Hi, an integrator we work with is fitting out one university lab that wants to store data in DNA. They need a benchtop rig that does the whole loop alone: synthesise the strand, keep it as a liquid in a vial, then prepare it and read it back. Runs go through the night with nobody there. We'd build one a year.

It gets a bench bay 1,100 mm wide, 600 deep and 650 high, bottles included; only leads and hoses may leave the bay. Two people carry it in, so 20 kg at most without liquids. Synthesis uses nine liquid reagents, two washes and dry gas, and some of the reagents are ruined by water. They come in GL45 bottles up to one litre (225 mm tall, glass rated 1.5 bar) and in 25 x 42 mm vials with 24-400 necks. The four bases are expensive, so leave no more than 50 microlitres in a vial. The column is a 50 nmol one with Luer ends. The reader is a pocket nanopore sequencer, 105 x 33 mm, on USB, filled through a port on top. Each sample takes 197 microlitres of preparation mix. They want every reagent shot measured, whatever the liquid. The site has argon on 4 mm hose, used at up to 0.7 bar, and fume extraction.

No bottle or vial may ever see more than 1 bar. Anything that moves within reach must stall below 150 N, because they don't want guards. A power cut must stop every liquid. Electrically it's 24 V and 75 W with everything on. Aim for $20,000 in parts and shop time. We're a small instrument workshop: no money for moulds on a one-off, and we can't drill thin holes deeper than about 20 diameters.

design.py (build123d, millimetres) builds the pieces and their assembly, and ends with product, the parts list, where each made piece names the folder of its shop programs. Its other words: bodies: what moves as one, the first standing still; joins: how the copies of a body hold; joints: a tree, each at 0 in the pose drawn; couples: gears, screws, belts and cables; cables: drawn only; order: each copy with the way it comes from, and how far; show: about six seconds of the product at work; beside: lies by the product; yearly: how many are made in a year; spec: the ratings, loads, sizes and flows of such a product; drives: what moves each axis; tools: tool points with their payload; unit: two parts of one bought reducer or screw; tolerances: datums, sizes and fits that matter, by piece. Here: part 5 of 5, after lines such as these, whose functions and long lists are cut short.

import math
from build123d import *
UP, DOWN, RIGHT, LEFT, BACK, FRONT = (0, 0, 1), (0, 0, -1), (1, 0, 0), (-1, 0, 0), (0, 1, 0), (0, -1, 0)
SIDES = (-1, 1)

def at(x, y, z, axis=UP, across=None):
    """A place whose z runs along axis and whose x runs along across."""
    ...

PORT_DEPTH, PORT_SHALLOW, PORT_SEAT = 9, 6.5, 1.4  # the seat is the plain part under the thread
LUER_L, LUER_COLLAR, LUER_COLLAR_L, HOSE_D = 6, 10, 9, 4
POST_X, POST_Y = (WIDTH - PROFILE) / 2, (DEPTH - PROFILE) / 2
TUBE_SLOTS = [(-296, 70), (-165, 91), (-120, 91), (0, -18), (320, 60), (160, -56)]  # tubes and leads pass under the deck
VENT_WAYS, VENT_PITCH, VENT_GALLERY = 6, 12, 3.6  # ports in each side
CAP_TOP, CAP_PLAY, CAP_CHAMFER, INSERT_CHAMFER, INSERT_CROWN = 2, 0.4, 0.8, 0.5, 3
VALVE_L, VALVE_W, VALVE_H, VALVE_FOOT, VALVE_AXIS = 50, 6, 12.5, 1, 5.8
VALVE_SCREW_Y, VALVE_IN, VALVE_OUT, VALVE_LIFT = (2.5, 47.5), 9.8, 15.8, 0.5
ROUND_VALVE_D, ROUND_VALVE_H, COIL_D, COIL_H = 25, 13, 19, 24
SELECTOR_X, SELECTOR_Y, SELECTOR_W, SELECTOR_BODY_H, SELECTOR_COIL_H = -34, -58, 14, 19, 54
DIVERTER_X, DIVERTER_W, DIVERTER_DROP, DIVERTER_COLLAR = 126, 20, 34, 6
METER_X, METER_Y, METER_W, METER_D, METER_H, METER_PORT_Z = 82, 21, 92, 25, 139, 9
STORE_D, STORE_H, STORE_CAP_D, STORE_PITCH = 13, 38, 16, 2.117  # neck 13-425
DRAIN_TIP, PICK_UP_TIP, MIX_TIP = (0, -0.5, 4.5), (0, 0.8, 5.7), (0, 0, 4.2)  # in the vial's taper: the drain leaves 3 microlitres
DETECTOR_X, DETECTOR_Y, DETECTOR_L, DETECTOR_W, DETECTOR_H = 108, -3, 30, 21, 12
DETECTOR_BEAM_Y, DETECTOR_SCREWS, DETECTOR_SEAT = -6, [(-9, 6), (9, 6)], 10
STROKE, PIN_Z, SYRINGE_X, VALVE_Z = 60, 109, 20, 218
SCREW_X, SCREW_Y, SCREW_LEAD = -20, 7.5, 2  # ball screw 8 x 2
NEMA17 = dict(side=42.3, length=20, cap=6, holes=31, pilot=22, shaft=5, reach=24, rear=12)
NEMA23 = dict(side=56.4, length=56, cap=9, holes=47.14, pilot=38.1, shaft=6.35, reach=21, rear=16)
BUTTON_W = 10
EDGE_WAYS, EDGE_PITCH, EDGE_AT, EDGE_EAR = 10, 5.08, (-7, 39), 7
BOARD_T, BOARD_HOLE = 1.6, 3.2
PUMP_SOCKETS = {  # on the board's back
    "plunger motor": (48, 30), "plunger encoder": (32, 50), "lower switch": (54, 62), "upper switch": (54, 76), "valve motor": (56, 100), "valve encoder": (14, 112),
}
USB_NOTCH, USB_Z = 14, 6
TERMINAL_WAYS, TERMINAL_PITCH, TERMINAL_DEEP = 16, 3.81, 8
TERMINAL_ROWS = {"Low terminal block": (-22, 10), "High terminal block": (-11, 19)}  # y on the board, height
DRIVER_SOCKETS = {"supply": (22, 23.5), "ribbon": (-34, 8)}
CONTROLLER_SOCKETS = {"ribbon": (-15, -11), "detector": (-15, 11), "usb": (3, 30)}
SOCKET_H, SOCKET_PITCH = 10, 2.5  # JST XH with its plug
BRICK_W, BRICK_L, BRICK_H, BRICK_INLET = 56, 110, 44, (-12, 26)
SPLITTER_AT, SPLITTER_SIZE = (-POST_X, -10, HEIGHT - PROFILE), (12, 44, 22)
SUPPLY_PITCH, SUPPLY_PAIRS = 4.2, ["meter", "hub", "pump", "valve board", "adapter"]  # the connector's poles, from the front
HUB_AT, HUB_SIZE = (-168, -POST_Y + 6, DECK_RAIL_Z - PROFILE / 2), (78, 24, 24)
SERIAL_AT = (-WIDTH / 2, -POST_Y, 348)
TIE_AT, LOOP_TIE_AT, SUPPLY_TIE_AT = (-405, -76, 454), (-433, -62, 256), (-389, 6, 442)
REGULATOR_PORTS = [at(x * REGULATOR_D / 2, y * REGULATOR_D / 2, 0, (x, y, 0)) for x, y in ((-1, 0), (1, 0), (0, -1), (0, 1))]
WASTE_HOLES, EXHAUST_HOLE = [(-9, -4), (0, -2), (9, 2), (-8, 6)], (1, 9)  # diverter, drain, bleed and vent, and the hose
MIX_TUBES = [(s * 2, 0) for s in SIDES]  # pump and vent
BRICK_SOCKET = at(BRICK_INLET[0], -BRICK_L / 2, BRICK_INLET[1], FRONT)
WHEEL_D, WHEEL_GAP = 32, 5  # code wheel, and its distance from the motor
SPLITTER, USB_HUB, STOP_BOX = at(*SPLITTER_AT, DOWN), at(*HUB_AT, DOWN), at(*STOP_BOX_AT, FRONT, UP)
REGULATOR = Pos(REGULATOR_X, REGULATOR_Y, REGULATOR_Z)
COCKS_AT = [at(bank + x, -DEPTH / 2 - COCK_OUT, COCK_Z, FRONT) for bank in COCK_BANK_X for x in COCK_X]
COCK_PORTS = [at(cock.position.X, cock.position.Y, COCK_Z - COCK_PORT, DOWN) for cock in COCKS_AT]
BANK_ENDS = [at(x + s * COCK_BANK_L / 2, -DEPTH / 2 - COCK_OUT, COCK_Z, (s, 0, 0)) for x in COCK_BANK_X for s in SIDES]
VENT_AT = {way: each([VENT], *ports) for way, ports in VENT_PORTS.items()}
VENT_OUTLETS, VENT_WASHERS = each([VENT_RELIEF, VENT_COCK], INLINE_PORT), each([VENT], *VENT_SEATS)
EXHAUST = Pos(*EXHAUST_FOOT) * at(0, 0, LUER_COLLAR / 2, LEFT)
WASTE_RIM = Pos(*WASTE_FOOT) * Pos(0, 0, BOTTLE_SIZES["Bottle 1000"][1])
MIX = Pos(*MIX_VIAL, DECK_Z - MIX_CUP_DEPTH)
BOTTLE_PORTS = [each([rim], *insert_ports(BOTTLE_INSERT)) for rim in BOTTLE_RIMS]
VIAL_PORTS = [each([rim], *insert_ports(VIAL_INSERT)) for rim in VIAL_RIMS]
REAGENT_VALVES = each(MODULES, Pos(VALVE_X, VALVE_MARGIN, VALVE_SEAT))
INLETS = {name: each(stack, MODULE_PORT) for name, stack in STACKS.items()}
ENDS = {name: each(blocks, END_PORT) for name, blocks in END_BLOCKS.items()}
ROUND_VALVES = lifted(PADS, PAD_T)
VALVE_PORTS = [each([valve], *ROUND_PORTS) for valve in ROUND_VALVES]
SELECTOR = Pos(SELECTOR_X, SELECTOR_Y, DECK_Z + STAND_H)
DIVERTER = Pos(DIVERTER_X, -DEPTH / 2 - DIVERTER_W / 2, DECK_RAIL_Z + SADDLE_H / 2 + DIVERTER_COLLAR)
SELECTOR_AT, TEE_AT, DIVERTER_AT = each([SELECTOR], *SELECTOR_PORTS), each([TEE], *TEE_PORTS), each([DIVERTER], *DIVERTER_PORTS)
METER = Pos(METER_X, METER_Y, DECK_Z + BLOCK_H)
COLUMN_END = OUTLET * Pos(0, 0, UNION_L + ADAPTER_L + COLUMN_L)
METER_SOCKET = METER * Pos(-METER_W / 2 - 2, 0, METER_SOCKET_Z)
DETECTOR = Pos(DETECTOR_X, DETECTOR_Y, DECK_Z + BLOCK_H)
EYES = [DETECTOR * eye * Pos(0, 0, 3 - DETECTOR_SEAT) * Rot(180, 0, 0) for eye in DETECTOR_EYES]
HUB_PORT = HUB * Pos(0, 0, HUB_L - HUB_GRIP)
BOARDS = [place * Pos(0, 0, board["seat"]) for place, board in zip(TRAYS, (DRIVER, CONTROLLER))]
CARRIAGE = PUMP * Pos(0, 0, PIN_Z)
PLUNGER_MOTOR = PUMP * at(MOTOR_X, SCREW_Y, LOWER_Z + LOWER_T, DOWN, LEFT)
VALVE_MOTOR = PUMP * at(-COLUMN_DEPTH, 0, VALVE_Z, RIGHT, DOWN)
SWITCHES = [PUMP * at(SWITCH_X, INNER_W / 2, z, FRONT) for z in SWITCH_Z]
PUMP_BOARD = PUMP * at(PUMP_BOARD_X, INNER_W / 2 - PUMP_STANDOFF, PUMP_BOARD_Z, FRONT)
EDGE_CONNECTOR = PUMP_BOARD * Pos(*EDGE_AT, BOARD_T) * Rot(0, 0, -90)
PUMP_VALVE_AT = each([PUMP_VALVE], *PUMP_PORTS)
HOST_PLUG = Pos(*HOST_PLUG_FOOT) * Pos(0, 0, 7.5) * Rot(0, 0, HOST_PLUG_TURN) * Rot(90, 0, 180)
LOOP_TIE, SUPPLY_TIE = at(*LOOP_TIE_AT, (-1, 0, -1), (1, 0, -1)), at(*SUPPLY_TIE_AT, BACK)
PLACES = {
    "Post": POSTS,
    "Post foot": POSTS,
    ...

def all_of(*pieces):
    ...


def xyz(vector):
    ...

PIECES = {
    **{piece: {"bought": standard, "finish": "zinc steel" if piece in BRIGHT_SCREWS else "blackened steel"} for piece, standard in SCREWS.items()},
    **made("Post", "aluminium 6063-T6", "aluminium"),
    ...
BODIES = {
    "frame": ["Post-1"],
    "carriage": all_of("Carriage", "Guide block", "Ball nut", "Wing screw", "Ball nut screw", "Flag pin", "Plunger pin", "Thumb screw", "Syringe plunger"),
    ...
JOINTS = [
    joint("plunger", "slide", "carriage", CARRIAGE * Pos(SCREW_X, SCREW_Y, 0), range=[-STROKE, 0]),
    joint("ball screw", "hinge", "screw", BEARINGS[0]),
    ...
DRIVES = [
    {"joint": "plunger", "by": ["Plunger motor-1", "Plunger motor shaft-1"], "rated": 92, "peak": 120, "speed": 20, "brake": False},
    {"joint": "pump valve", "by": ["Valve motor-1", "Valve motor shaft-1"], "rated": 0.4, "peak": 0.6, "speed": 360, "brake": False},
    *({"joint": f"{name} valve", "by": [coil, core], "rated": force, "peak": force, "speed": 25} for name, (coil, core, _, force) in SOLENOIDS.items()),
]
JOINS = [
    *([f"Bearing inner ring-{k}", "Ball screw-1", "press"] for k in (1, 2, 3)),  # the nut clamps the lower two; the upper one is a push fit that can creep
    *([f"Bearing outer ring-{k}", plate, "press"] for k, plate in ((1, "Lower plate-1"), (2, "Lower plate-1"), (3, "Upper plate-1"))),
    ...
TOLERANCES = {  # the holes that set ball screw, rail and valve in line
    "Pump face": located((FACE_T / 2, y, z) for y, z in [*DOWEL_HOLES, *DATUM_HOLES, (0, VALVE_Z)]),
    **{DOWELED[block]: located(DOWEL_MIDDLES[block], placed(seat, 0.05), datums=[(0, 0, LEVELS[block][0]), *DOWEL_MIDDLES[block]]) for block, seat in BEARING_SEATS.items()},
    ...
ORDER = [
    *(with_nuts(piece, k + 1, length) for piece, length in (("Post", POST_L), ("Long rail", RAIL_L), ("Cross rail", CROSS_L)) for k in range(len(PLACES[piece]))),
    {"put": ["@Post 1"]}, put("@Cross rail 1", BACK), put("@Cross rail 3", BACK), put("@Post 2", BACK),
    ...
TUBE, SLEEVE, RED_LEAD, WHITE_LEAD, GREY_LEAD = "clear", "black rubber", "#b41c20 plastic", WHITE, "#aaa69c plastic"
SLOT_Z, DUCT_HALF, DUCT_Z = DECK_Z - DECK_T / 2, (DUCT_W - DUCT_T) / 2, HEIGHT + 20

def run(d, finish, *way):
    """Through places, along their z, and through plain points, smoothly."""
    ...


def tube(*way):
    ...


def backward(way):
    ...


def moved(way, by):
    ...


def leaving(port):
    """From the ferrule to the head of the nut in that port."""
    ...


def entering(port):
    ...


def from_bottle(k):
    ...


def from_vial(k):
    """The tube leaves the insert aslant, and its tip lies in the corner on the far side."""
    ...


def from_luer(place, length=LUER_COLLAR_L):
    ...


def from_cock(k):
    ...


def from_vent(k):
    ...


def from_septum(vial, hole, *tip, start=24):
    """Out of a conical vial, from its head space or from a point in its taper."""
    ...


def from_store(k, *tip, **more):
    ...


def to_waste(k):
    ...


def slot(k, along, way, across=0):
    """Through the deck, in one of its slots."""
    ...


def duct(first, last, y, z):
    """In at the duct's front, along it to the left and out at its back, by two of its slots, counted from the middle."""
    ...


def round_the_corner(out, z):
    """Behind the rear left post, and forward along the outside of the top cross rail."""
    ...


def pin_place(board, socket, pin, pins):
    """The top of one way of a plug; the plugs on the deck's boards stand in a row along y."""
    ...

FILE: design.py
def pump_socket(name):
    return PUMP_BOARD * Pos(*PUMP_SOCKETS[name], -SOCKET_H)


def pump_terminal(way):
    return EDGE_CONNECTOR * at((way - (EDGE_WAYS - 1) / 2) * EDGE_PITCH, -5, 4, FRONT)


def supply_pole(user, side=0):
    """One pole of a user's pair, or their middle for a two-core cable."""
    pair = SUPPLY_PAIRS.index(user) - (len(SUPPLY_PAIRS) - 1) / 2
    return at(SPLITTER_AT[0], SPLITTER_AT[1] + (2 * pair + side / 2) * SUPPLY_PITCH, SPLITTER_AT[2] - SPLITTER_SIZE[2])


def hub_socket(k):
    return at(HUB_AT[0] + (k - 1.5) * 16, HUB_AT[1] + HUB_SIZE[1] / 2, HUB_AT[2] - HUB_SIZE[2] / 2, FRONT)


# All tubes but the two 4 mm hoses are FEP, 1/16 inch, with a bore of 0.75 where no other is given.
# Gas, 40 to 70 kPa: the laboratory's hose goes into the regulator's right fitting; the left one feeds the stopcocks, and the relief valve behind it guards against the regulator's failing.
# Each stopcock serves one vessel, and the Luer tee at the bank's end the dry gas and the phosphorylating reagent. All twelve have a check valve of their own, so none breathes into another.
GAS_TUBES = [
    run(HOSE_D, TUBE, REGULATOR * REGULATOR_PORTS[0] * Pos(0, 0, 5), REGULATOR * REGULATOR_PORTS[0] * Pos(0, 0, 18), (378, -84, 428), (390, -78, 375), (408, -76, 300), (410, -74, 200), (440, -72, 135),
        (448, -50, 92), (420, -32, 100), (370, -30, 165), (250, -4, 192), (60, 14, 194), (-120, 10, 192), (-240, -50, 192), (-325, -85, 140), (-360, -122, 100), (-388, -134, 122), (-392, -130, 165), *backward(from_luer(BANK_ENDS[0]))),
    tube(*from_cock(0), (-335, -112, 135), (-320, -30, 175), (-300, 52, 192), *slot(0, 2, UP), (-286, 76, 295), (-262, 82, 329), *entering(BOTTLE_PORTS[4][0])),
    tube(*from_cock(1), (-303, -140, 146), (-298, -162, 160), (-290, -178, 208), (-280, -203, 218), *entering(BOTTLE_PORTS[0][0])),
    *(tube(*from_cock(cock), (COCKS_AT[cock].position.X, -110, 138), (x - 10, 0, 178), (x, 76, 192), *slot(way, x - TUBE_SLOTS[way][0], UP), ((x + VIAL_PORTS[vial][0].position.X) / 2, 94, 280),
           VIAL_PORTS[vial][0].position + Vector(2, 16, 26), *entering(VIAL_PORTS[vial][0])) for vial, (cock, way, x) in enumerate(((2, 1, -175), (3, 1, -153), (6, 2, -112), (7, 2, -106)))),
    tube(*from_cock(4), (-203, -140, 146), (-195, -165, 152), (-184, -196, 174), *entering(BOTTLE_PORTS[1][0])),
    tube(*from_cock(5), (-140, -140, 146), (-142, -163, 165), (-136, -182, 240), (-116, -206, 266), *entering(BOTTLE_PORTS[2][0])),
    tube(*from_cock(8), (-38, -112, 138), (40, -60, 180), (200, -10, 188), (300, 52, 194), *slot(4, 0, UP, 3), (296, 74, 252), (240, 81, 266), *entering(VIAL_PORTS[4][0])),
    tube(*from_cock(9), (8, -138, 100), (44, -168, 76), (62, -190, 118), (36, -204, 174), *entering(BOTTLE_PORTS[3][0])),
    tube(*from_cock(10), (74, -120, 183), (66, -92, 180), (8, -40, 184), (-12, -24, 198), *slot(3, -14, UP, -3), (-22, -28, 238), (-50, -36, 258), (-72, -66, 272), *entering(INLETS["Aqueous"][3])),
    tube(*from_cock(11), (44, -76, 176), (130, -24, 188), (230, 10, 196), (300, 48, 196), *slot(4, -6, UP, -2), (298, 58, 250), (240, 62, 262), (200, 55, 266), *entering(VIAL_PORTS[5][0])),
]

# Vent: from each check valve's side arm to the vent block; its relief valve and its cock both lead through the tee on the deck to the waste bottle.
# So no vessel passes 81 kPa, however warm the ammonia gets: 0.6 MPa of hoop stress in a vial, 1.3 in a litre bottle.
# To refill a vessel or undo a nut, turn the regulator back and open the vent cock: in five minutes every vessel is down to 1 kPa.
# The waste cap grips and seals its tubes. All vapour leaves by its hose, whose Luer fitting goes on the laboratory's fume extraction.
VENT_TUBES = [
    *(tube(*from_vent(k), (x + 4, -96, 160), (x + 30, -40 + 2 * k, 170), at(min(x + 110, -50), 4 - 2 * k, 200, RIGHT), at(port.position.X - 12, 2 - 3 * k, 203, RIGHT), *entering(port))
      for k, (x, port) in enumerate(zip((cock.position.X for cock in COCKS_AT), reversed(VENT_AT[BACK])))),
    *(tube(*from_vent(k), (x + 4, -108, 162), ((x + port.position.X) / 2, -96, 184), port.position + Vector(-5, -20, -5), *entering(port))
      for k, (x, port) in enumerate(zip((cock.position.X for cock in COCKS_AT[VENT_WAYS:]), VENT_AT[FRONT]), VENT_WAYS)),
    tube(*from_vent(10), (58, -104, 182), (80, -92, 196), *entering(VENT_AT[FRONT][5])),
    tube(*from_vent(11), (56, -104, 181), (70, -92, 195), *entering(VENT_AT[FRONT][4])),
    tube(*leaving(VENT_OUTLETS[0]), (-31, -44, 202), (-23, -22, 199), *slot(3, -14, UP, 1), (-23, -20, 230), (-44, -34, 226), *entering(TEE_AT[1])),
    tube(*leaving(VENT_OUTLETS[1]), (142, -42, 203), (122, -8, 198), (10, -8, 196), *slot(3, -4, UP, -3), (-9, -34, 234), (-14, -68, 228), *entering(TEE_AT[2])),
    tube(*leaving(TEE_AT[0]), (-34, -84, 264), (-16, -68, 250), (-11, -32, 246), *slot(3, -9, DOWN, 2), (12, -30, 178), (120, -96, 150), (172, -132, 138), (194, -146, 192), (212, -160, 244), (230, -174, 248), *to_waste(3)),
    run(HOSE_D, TUBE, *(WASTE_RIM * Pos(*EXHAUST_HOLE, z) for z in (-2, CAP_TOP + 1)), (244, -156, 243), (245, -135, 220), (246, -128, 160), (256, -106, 70), (290, -20, 12), (322, 52, 5), *backward(from_luer(EXHAUST))),
]

# Liquid: vessels, valves and manifolds, selector, flow meter, column, diverter; then storage vial or waste; then detector, loading valve, needle.
# The storage vial's head space bleeds to waste through a bore of 0.13: it fills freely, yet the dry gas can press it out.
# Preparation mix: bore 0.5 to the pump and 0.25 from it, 90 microlitres in all, so one stroke primes both and gives the dose of 197; their air leaves by the bleed.
# Loading: bore 0.5 to the valve and 0.25 from it, which sets about 20 microlitres a second. The line starts full of buffer, and holds 45 microlitres between detector and valve:
# the valve shuts two seconds before gas would reach it, and no gas is left beyond it to push on.
METER_INLET = METER * at(-METER_W / 2 - 14, 0, METER_PORT_Z, RIGHT)
DETECTOR_WAY = [DETECTOR * at(0, DETECTOR_BEAM_Y, z, DOWN) for z in (DETECTOR_H + 1, -1)]
LIQUID_TUBES = [
    tube(*from_bottle(0), (-250, -195, 230), (-228, -130, 240), *entering(VALVE_PORTS[0][0])),
    tube(*leaving(VALVE_PORTS[0][1]), (-214, -15.5, 238), (-216, -11, 254), (-215, 0, 265), *entering(ENDS["Anhydrous"][0])),
    tube(*from_bottle(2), (-104, -200, 274), (-138, -176, 236), (-152, -166, 165), (-165, -160, 136), (-178, -156, 170), (-178, -144, 219), *entering(VALVE_PORTS[1][0])),
    tube(*leaving(VALVE_PORTS[1][1]), (-175, -21, 240), (-164, -32, 262), (-162, -62, 264), *entering(ENDS["Aqueous"][0])),
    tube(*from_bottle(1), (-198, -200, 220), (-190, -150, 272), (-163, -102, 279), *entering(INLETS["Aqueous"][0])),
    tube(*from_bottle(3), (-16, -206, 196), (-60, -150, 250), (-111, -101, 276), *entering(INLETS["Aqueous"][1])),
    tube(*from_vial(4), (202, 102, 264), (160, 113, 242), (30, 110, 238), (-12, 60, 256), (-42, -5, 282), (-88, -68, 284), *entering(INLETS["Aqueous"][2])),
    tube(*from_bottle(4), (-214, 54, 358), (-168, 26, 338), (-184, 8, 290), *entering(INLETS["Anhydrous"][0])),
    *(tube(*from_vial(k), (VIAL_PORTS[k][1].position + port.position) / 2 + Vector(6, 2, 62), *entering(port)) for k, port in enumerate(INLETS["Anhydrous"][1:5])),
    tube(*from_vial(5), (164, 46, 270), at(150, 36.6, 274, LEFT), at(100, 36.6, 254, LEFT), at(40, 36.6, 254, LEFT), (-10, 26, 268), (-56, 9, 278), *entering(INLETS["Anhydrous"][5])),
    tube(*leaving(ENDS["Anhydrous"][1]), (-52, 2, 268), (-38, -16, 268), *entering(SELECTOR_AT[2])),
    tube(*leaving(ENDS["Aqueous"][1]), (-70, -68, 261), *entering(SELECTOR_AT[0])),
    tube(*leaving(SELECTOR_AT[1]), (7, -61, 280), (-4, -56, 305), (-20, -28, 310), (-22, 2, 284), (-6, 19, 259), METER_INLET),
    tube(*from_luer(COLUMN_END), (214, 6, 264), (204, -24, 282), (166, -76, 292), (131, -120, 278), *entering(DIVERTER_AT[0])),
    tube(*leaving(DIVERTER_AT[1]), (92, -112, 264), (85, -56, 286), *backward(from_store(2))),
    tube(*leaving(DIVERTER_AT[2]), (170, -138, 256), (214, -171, 258), *to_waste(0)),
    tube(*leaving(PUMP_VALVE_AT[1]), (158, 26, 452), (126, 0, 400), (98, -16, 320), *backward(from_store(3))),
    tube(*from_septum(MIX, MIX_TUBES[0], MIX_TIP), (209, 60, 251), (188, 86, 246), (162, 110, 258), (154, 113, 340), (156, 114, 436), (165, 107, 452), *entering(PUMP_VALVE_AT[2])),
    tube(*from_store(0, DRAIN_TIP), (66, -34, 279), *entering(VALVE_PORTS[2][0])),
    tube(*leaving(VALVE_PORTS[2][1]), (-27, -27, 268), (-16, -19, 244), *slot(3, -9, DOWN, -3), (14, -36, 180), (120, -100, 146), (168, -136, 132), (190, -152, 190), (214, -166, 246), (240, -181, 250), *to_waste(1)),
    tube(*from_store(4, start=STORE_H - 4), (90, -36, 284), (150, -82, 278), (214, -146, 262), (238, -170, 252), *to_waste(2)),
    tube(*from_store(1, PICK_UP_TIP), (86, -22, 282), (102, -12, 280), *DETECTOR_WAY, (120, -19, 228), (146, -27, 224), (232, -18, 238), (272, -8, 234), *entering(VALVE_PORTS[3][0])),
    tube(*leaving(VALVE_PORTS[3][1]), (280, 68, 232), (264, 52, 238), (238, -10, 254), (180, -14, 262), (158, -30, 280), (172, -47, 286), *entering(HUB_PORT)),
]

# Supply rails
#   24 V, 4 A: mains cord, fused adapter, supply connector with the stop button in its + rail; from there to the valve board (1.2 A at most), the pump board (1.5 A), the hub (0.3 A) and the flow meter (0.13 A).
#   5 V, 0.5 A: the pump board's converter, for its controller, both encoders and both end switches.
#   5 V, 0.9 A a port: the hub's own converter, for the sequencer (0.8 A), the controller board with the bubble detector (0.1 A) and the RS-485 adapter (0.05 A). The host gives data only.
# Loads and sensors
#   16 solenoid valves, 75 mA each at most: + from the low terminal block (orange), - from two DRV8860 low-side drivers at the high one (white).
#   Without power the fourteen two-way valves shut; the selector falls back to the water-bearing manifold, and the diverter to waste.
#   Plunger motor, 0.20 A a phase (0.28 A in one phase alone), and valve motor, 1 A: one A4954 each, soldered on the pump board with the resistors that fix its current, by a four-core lead.
#   The two plugs are of different series, and can't be swapped. Their encoders and the end switches: the pump's controller, whose programming header stands above the meter.
#   Flow meter: RS-232 to the host. Pump: RS-485 to the adapter on the left post. Bubble detector: controller board, which also clocks the valve board by the ribbon.
#   The stop button breaks the supply connector's + rail ahead of all loads, which stops both motors and all flow. The host computer and the argon cylinder belong to the laboratory.
HARNESS = [at(-274, 25, 263, (4, 5, 1)), (-252, 36, 262), (-230, 42, 250), at(-208, 45, 244, RIGHT)]
BEHIND_MANIFOLD = at(-48, 45, 244, RIGHT)


def coil_ways():
    """From the end of the harness's sleeve to each coil, in the order of the solenoid joints."""
    rears = [valve * at(0, 44, VALVE_H - 2.5, FRONT) for valve in REAGENT_VALVES]
    tops = [valve * at(0, 0, ROUND_VALVE_H + COIL_H, DOWN) for valve in ROUND_VALVES]
    below_deck = [BEHIND_MANIFOLD, (-20, 20, 238), (0, -12, 230), *slot(3, 2, DOWN)]
    return [
        *([(-190, 36, 248), at(-185.5, 10, 249, FRONT), (-180, -18, 245), at(rear.position.X - 16, -30, 237, RIGHT), rear] for rear in rears[:4]),
        *([at(rear.position.X - 10, 45, 244, RIGHT), rear] for rear in rears[4:]),
        [(-197, 36, 254), (-208, 4, 272), (-214, -20, 273), tops[0]],
        [(-189, 34, 252), (-184, 0, 268), (-178, -54, 275), tops[1]],
        [BEHIND_MANIFOLD, (-24, 30, 252), (-10, -2, 288), (3, -25, 319), tops[2]],
        [*below_deck, (30, -8, 194), (240, 14, 194), (300, 50, 196), *slot(4, -11, UP), (306, 50, 250), (297, 40, 270), tops[3]],
        [BEHIND_MANIFOLD, (-38, 28, 248), (-46, -16, 274), (-46, -42, 316), (-41, -52, 337), SELECTOR * at(0, 0, SELECTOR_BODY_H + SELECTOR_COIL_H, DOWN)],
        [*below_deck, (12, -56, 184), (66, -122, 183), DIVERTER * at(-DIVERTER_W / 2, 0, 5 - DIVERTER_COLLAR - DIVERTER_DROP, RIGHT)],
    ]


def coil_leads():
    leads = []
    for k, way in enumerate(coil_ways()):
        x = (k - (TERMINAL_WAYS - 1) / 2) * TERMINAL_PITCH
        for s, (y, high), finish in zip(SIDES, TERMINAL_ROWS.values(), ("#e07828 plastic", WHITE_LEAD)):
            start = BOARDS[0] * at(x, y - TERMINAL_DEEP / 2, BOARD_T + high - 6, FRONT)
            rise = [start.position + Vector(0, -5.5, 6.5), BOARDS[0].position + Vector(0.8 * x - 2, y / 2 - 7, 28 - s)]
            leads.append(run(1, finish, start, *rise, *moved(HARNESS + way, (s * 0.6, 0, (k % 3 - 1) * 0.6))))
    return leads


PAIR = [(s, finish) for s, finish in zip(SIDES, (RED_LEAD, SLEEVE))]
MAINS_CORD = [*(PLACES["Mains plug"][0] * at(x, 0, 8, RIGHT) for x in (-3, 16)), (-700, 2, 4), (-600, 20, 4), (-500, 56, 18), (-440, 84, 28),
              *backward([PLACES["Power adapter"][0] * BRICK_SOCKET * Pos(0, 0, z) for z in (-16, 9)])]
BEHIND_POST = [(-394, 127, 396), (-409, 110, 432), (-398, 50, 444)]
HOST_BOOT = HOST_PLUG * at(-44, 0, 0, RIGHT)
LOOP_STRANDS = [LOOP_TIE * Pos(x, y, 1.8) for x, y in ((2.5, -2.2), (-2.5, -2.2), (0, 2.2))]
SERIAL_ENDS = [at(SERIAL_AT[0] - 6, SERIAL_AT[1], SERIAL_AT[2] - s * 18, DOWN) for s in SIDES]
DETECTOR_RETURN = [(40, -11, 226), *slot(3, 13, DOWN, 2), (-10, 0, 190), (-280, 64, 194), *slot(0, -10, UP), (-322, 74, 250), (-356, 79, 262)]
LEADS = [
    *(run(2.2, finish, *moved(MAINS_CORD, (0, 0, s * 1.1))) for s, finish in zip(SIDES, ("#7c9cd0 plastic", WHITE_LEAD))),
    run(3, SLEEVE, PLACES["Power adapter"][0] * at(12, -42, BRICK_H), (-POST_X, 126, 120), *BEHIND_POST, *backward([SUPPLY_TIE * Pos(0, -1.5, 1.8)]), (-390, -2, 452), supply_pole("adapter")),
    run(3, SLEEVE, *backward([STOP_BOX * Pos(0, -24, 0)]), (-366, -60, 424), (-369, -22, 462), at(SPLITTER_AT[0] + SPLITTER_SIZE[0] / 2, SPLITTER_AT[1], SPLITTER_AT[2] - 14, LEFT)),
    *(run(1.5, finish, *backward([supply_pole("valve board", s)]), (-390 + s, -6, 450), SUPPLY_TIE * Pos(s * 0.8, 0.75, 1.8), *moved([*backward(BEHIND_POST), (-386, 127, 262), (-356, 112, 232), (-312, 92, 232), (-276, 54, 256)], (s + 1, 2, -4)),
          BOARDS[0] * Pos(DRIVER_SOCKETS["supply"][0] + s * SOCKET_PITCH / 2, DRIVER_SOCKETS["supply"][1], BOARD_T + SOCKET_H) * Rot(180, 0, 0)) for s, finish in PAIR),
    *(run(1.5, finish, *backward([supply_pole("hub", s)]), (-390 + s, -16, 447), SUPPLY_TIE * Pos(s * 0.8, 2.25, 1.8), *moved([*backward(BEHIND_POST), (-384, 129, 262), (-352, 132, 200), (-336, 110, 180), (-250, -40, 184)], (s + 1, 5, -7)),
          USB_HUB * at(-HUB_SIZE[0] / 2, s * SOCKET_PITCH - 3, HUB_SIZE[2] / 2, RIGHT)) for s, finish in PAIR),
    *(run(1.5, finish, pump_terminal(s > 0), *moved([(6, 48, 348), (18, 58, 392), (44, 78, 470), (34, 84, 516), *duct(1, -18, 105, DUCT_Z + 5), *round_the_corner(2.5, 506), (-403, 50, 498), (-398, 20, 446), (-389, 0, 432)], (s * 0.8, 0, 0)),
          supply_pole("pump", s)) for s, finish in PAIR),
    run(4, SLEEVE, PLACES["Meter plug"][0] * at(-44, 0, 0, LEFT), (-62, 26, 390), (-50, 56, 452), (-42, 76, 506), *duct(-2, -16, 104, DUCT_Z - 3), (-350, 138, 508), *round_the_corner(3.5, 494),
        (-404, 40, 490), (-400, 10, 448), (-391, -14, 436), supply_pole("meter")),
    run(5, GREY_LEAD, METER_SOCKET * at(-19, 0, 25), (0, 36, 432), (3, 60, 488), (1, 76, 520), *duct(0, -15, 104, DUCT_Z + 3), (-334, 140, 518), *round_the_corner(4, 500),
        at(-404, -46, 500, FRONT), Pos(*TIE_AT) * at(2, 0, 2, DOWN), (-402, -78, 400), (-404, -78, 320), (-414, -68, 282), LOOP_STRANDS[0], (-458, -54, 200), (-456, -52, 118), (-430, -54, 94), (-408, -58, 124), (-407, -62, 228), (-415, -62, 260), LOOP_STRANDS[1], (-456, -72, 214), (-453, -74, 134),
        (-430, -76, 108), (-408, -72, 136), (-409, -54, 228), (-414, -54, 266), LOOP_STRANDS[2], (-488, -12, 210), (-550, 36, 134), (-566, 42, 36), HOST_BOOT),
    run(4, "#77767a plastic", pump_terminal(4), (2, 50, 338), (13, 60, 396), (38, 72, 470), (27, 76, 510), *duct(1, -17, 104, DUCT_Z - 4), (-366, 142, 511), *round_the_corner(8.5, 500),
        at(-408.5, -46, 500, FRONT), Pos(*TIE_AT) * at(-2.5, 0, 2, DOWN), (-407, -84, 420), (-406, -104, 390), SERIAL_ENDS[0]),
    run(3.4, SLEEVE, SERIAL_ENDS[1], (-416, -105, 296), (-412, -98, 220), (-406, -88, 142), (-380, -76, 122), (-338, -66, 166), (-240, -56, 180), (-198, -68, 179), hub_socket(0)),
    run(4, SLEEVE, BOARDS[1] * at(*CONTROLLER_SOCKETS["usb"], USB_Z, BACK), (-352, 122, 231), (-350, 134, 208), (-338, 116, 178), (-230, 10, 180), (-178, -62, 179), hub_socket(1)),
    run(4, SLEEVE, PLACES["Sequencer plug"][0] * at(-31, 0, 0, LEFT), (182, -53, 229), at(TUBE_SLOTS[5][0] + 2, TUBE_SLOTS[5][1], SLOT_Z, (-1, 0, -1.2)), (148, -58, 198), (110, -60, 184), (-110, -50, 182), (-154, -66, 179), hub_socket(2)),
    run(4, SLEEVE, *backward([hub_socket(3)]), (-156, -50, 176), (-330, 70, 176), (-366, 122, 152), (-396, 170, 92), (-414, 238, 56), (-424, 270, 16), PLACES["Uplink plug"][0] * at(-31, 0, 0, RIGHT)),
    *(run(1.2, finish, pin_place(BOARDS[0], DRIVER_SOCKETS["ribbon"], k, 5), (-332, 24 + 1.3 * k, 264), (-360, 42 + 1.3 * k, 264), *backward([pin_place(BOARDS[1], CONTROLLER_SOCKETS["ribbon"], k, 5)]))
      for k, finish in enumerate((SLEEVE, WHITE_LEAD, RED_LEAD, WHITE_LEAD, RED_LEAD))),
    *(run(1, finish, eye * Pos(0, s * 0.7, 0) * Rot(180, 0, 0), *moved(turn + DETECTOR_RETURN, (0, s * 0.7, 0)), *backward([pin_place(BOARDS[1], CONTROLLER_SOCKETS["detector"], 2 * k + (s > 0), 4)]))
      for k, (eye, turn) in enumerate(zip(EYES, ([at(92, -9, 253, LEFT), (80, -10, 240)], [at(124, -9, 253, RIGHT), (131, -9, 244), (120, -9, 235), (80, -9, 232)]))) for s, finish in PAIR),
    run(15, SLEEVE, HARNESS[0], HARNESS[0] * Pos(0, 0, 16)),  # the sleeve's taped end
    run(8, SLEEVE, *HARNESS),
    *coil_leads(),
    run(2.4, SLEEVE, PLUNGER_MOTOR * at(NEMA17["side"] / 2, 0, 3 - NEMA17["length"], RIGHT), (47, 82, 288), (58, 76, 302), (78, 73, 302), pump_socket("plunger motor")),
    run(2, GREY_LEAD, PLACES["Plunger encoder"][0] * at(17, 0, -10, DOWN), (66, 74, 318), pump_socket("plunger encoder")),
    run(2.4, SLEEVE, VALVE_MOTOR * at(NEMA23["side"] / 2, 6, -49, RIGHT), (72, 78, 388), (88, 73, 373), pump_socket("valve motor")),
    run(2, GREY_LEAD, PLACES["Valve encoder"][0] * at(WHEEL_D / 2 + 5, 0, -6, RIGHT), (52, 74, 392), pump_socket("valve encoder")),
    *(run(1, finish, switch * Pos(1.5 * k - 4, 0, 16.5), *moved(way, (2 * k, 0, 0)), Pos(k * SOCKET_PITCH, 0, 0) * pump_socket(name))
      for switch, name, way in zip(SWITCHES, ("upper switch", "lower switch"), ([(97, 74, 342)], [(108, 75, 285), (111, 75, 312), (100, 75, 329)]))
      for k, finish in zip((-1, 0, 1), (RED_LEAD, SLEEVE, WHITE_LEAD))),
]
CABLES = GAS_TUBES + VENT_TUBES + LIQUID_TUBES + LEADS

product = {
    "name": "Automated DNA synthesis, storage and sequencing rig",
    "yearly": 1,
    "pieces": PIECES,
    "bodies": BODIES,
    "joins": JOINS,
    "joints": JOINTS,
    "couples": [
        {"follows": "ball screw", "drive": "plunger", "ratio": -360 / SCREW_LEAD, "between": ["Ball screw-1", "Ball nut-1"], "unit": True},
        {"follows": "plunger motor", "drive": "ball screw", "between": ["Motor pulley-1", "Screw pulley-1"], "belt": "Belt-1"},
    ],
    "drives": DRIVES,
    "tools": [{"on": "Plunger pin-1", "at": xyz((CARRIAGE * Pos(SYRINGE_X - BUTTON_W / 2, 0, 0)).position), "payload_kg": 8.4}],  # no weight hangs here: it is 82 N on the plunger, a tenth under the motor's least push; whether the wanted 100 N are there is to be tested
    "tolerances": TOLERANCES,
    "cables": CABLES,
    "order": ORDER,
    "beside": all_of("Bottle 500", "Oxidizer bottle", "Bottle 1000", "Bottle 250", "Waste bottle", "Power adapter"),
    "show": [
        {"move": {"regulator": 360, "gauge": -100, "stopcock 10": 180}, "seconds": 0.8},
        {"move": {"stopcock 10": 0, "deblock valve": VALVE_LIFT}, "seconds": 0.4},
        {"move": {"deblock valve": 0, "selector valve": VALVE_LIFT, "activator valve": VALVE_LIFT, "base A valve": VALVE_LIFT}, "seconds": 0.3},
        {"move": {"selector valve": 0, "activator valve": 0, "base A valve": 0, "ammonia valve": VALVE_LIFT, "diverter valve": VALVE_LIFT}, "seconds": 0.3},
        {"move": {"ammonia valve": 0, "dry gas valve": VALVE_LIFT, "drain valve": VALVE_LIFT}, "seconds": 0.3},
        {"move": {"dry gas valve": 0, "drain valve": 0, "pump valve": 120}, "seconds": 0.5},
        {"move": {"plunger": -STROKE}, "seconds": 3},
        {"move": {"pump valve": 0}, "seconds": 0.5},
        {"move": {"plunger": 0}, "seconds": 3},
        {"move": {"dry gas valve": VALVE_LIFT, "loading valve": VALVE_LIFT}, "seconds": 0.3},
        {"move": {"dry gas valve": 0, "loading valve": 0, "regulator": 0, "vent cock": 90, "gauge": 0}, "seconds": 0.6},
    ],
    "spec": {
        "grams": 15000,
        "volts": 24,
        "watts": 75,  # every load at once
        "flows": [
            {"of": "argon", "bar": 0.7, "in": xyz((BANK_ENDS[0] * Pos(0, 0, 2)).position), "out": xyz((COCK_PORTS[-1] * Pos(0, 0, 2)).position),
             "open": {"stopcock 10": 0}, "shut": {"stopcock 10": 180}, "bore": 0.75},
            {"of": "oxidizer", "bar": 0.7, "in": xyz((INLETS["Aqueous"][0] * Pos(0, 0, -PORT_DEPTH - 1)).position), "out": xyz((ENDS["Aqueous"][1] * Pos(0, 0, -PORT_DEPTH - 1)).position),
             "open": {"oxidizer valve": VALVE_LIFT}, "shut": {"oxidizer valve": 0}, "bore": 0.4},
            {"of": "argon", "bar": 0.8, "in": xyz((VENT_AT[FRONT][0] * Pos(0, 0, -PORT_DEPTH - 1)).position), "out": xyz((VENT_OUTLETS[1] * Pos(0, 0, -PORT_SHALLOW - 1)).position),
             "open": {"vent cock": 90}, "shut": {"vent cock": 0}, "bore": 0.75},
        ],
    },
}
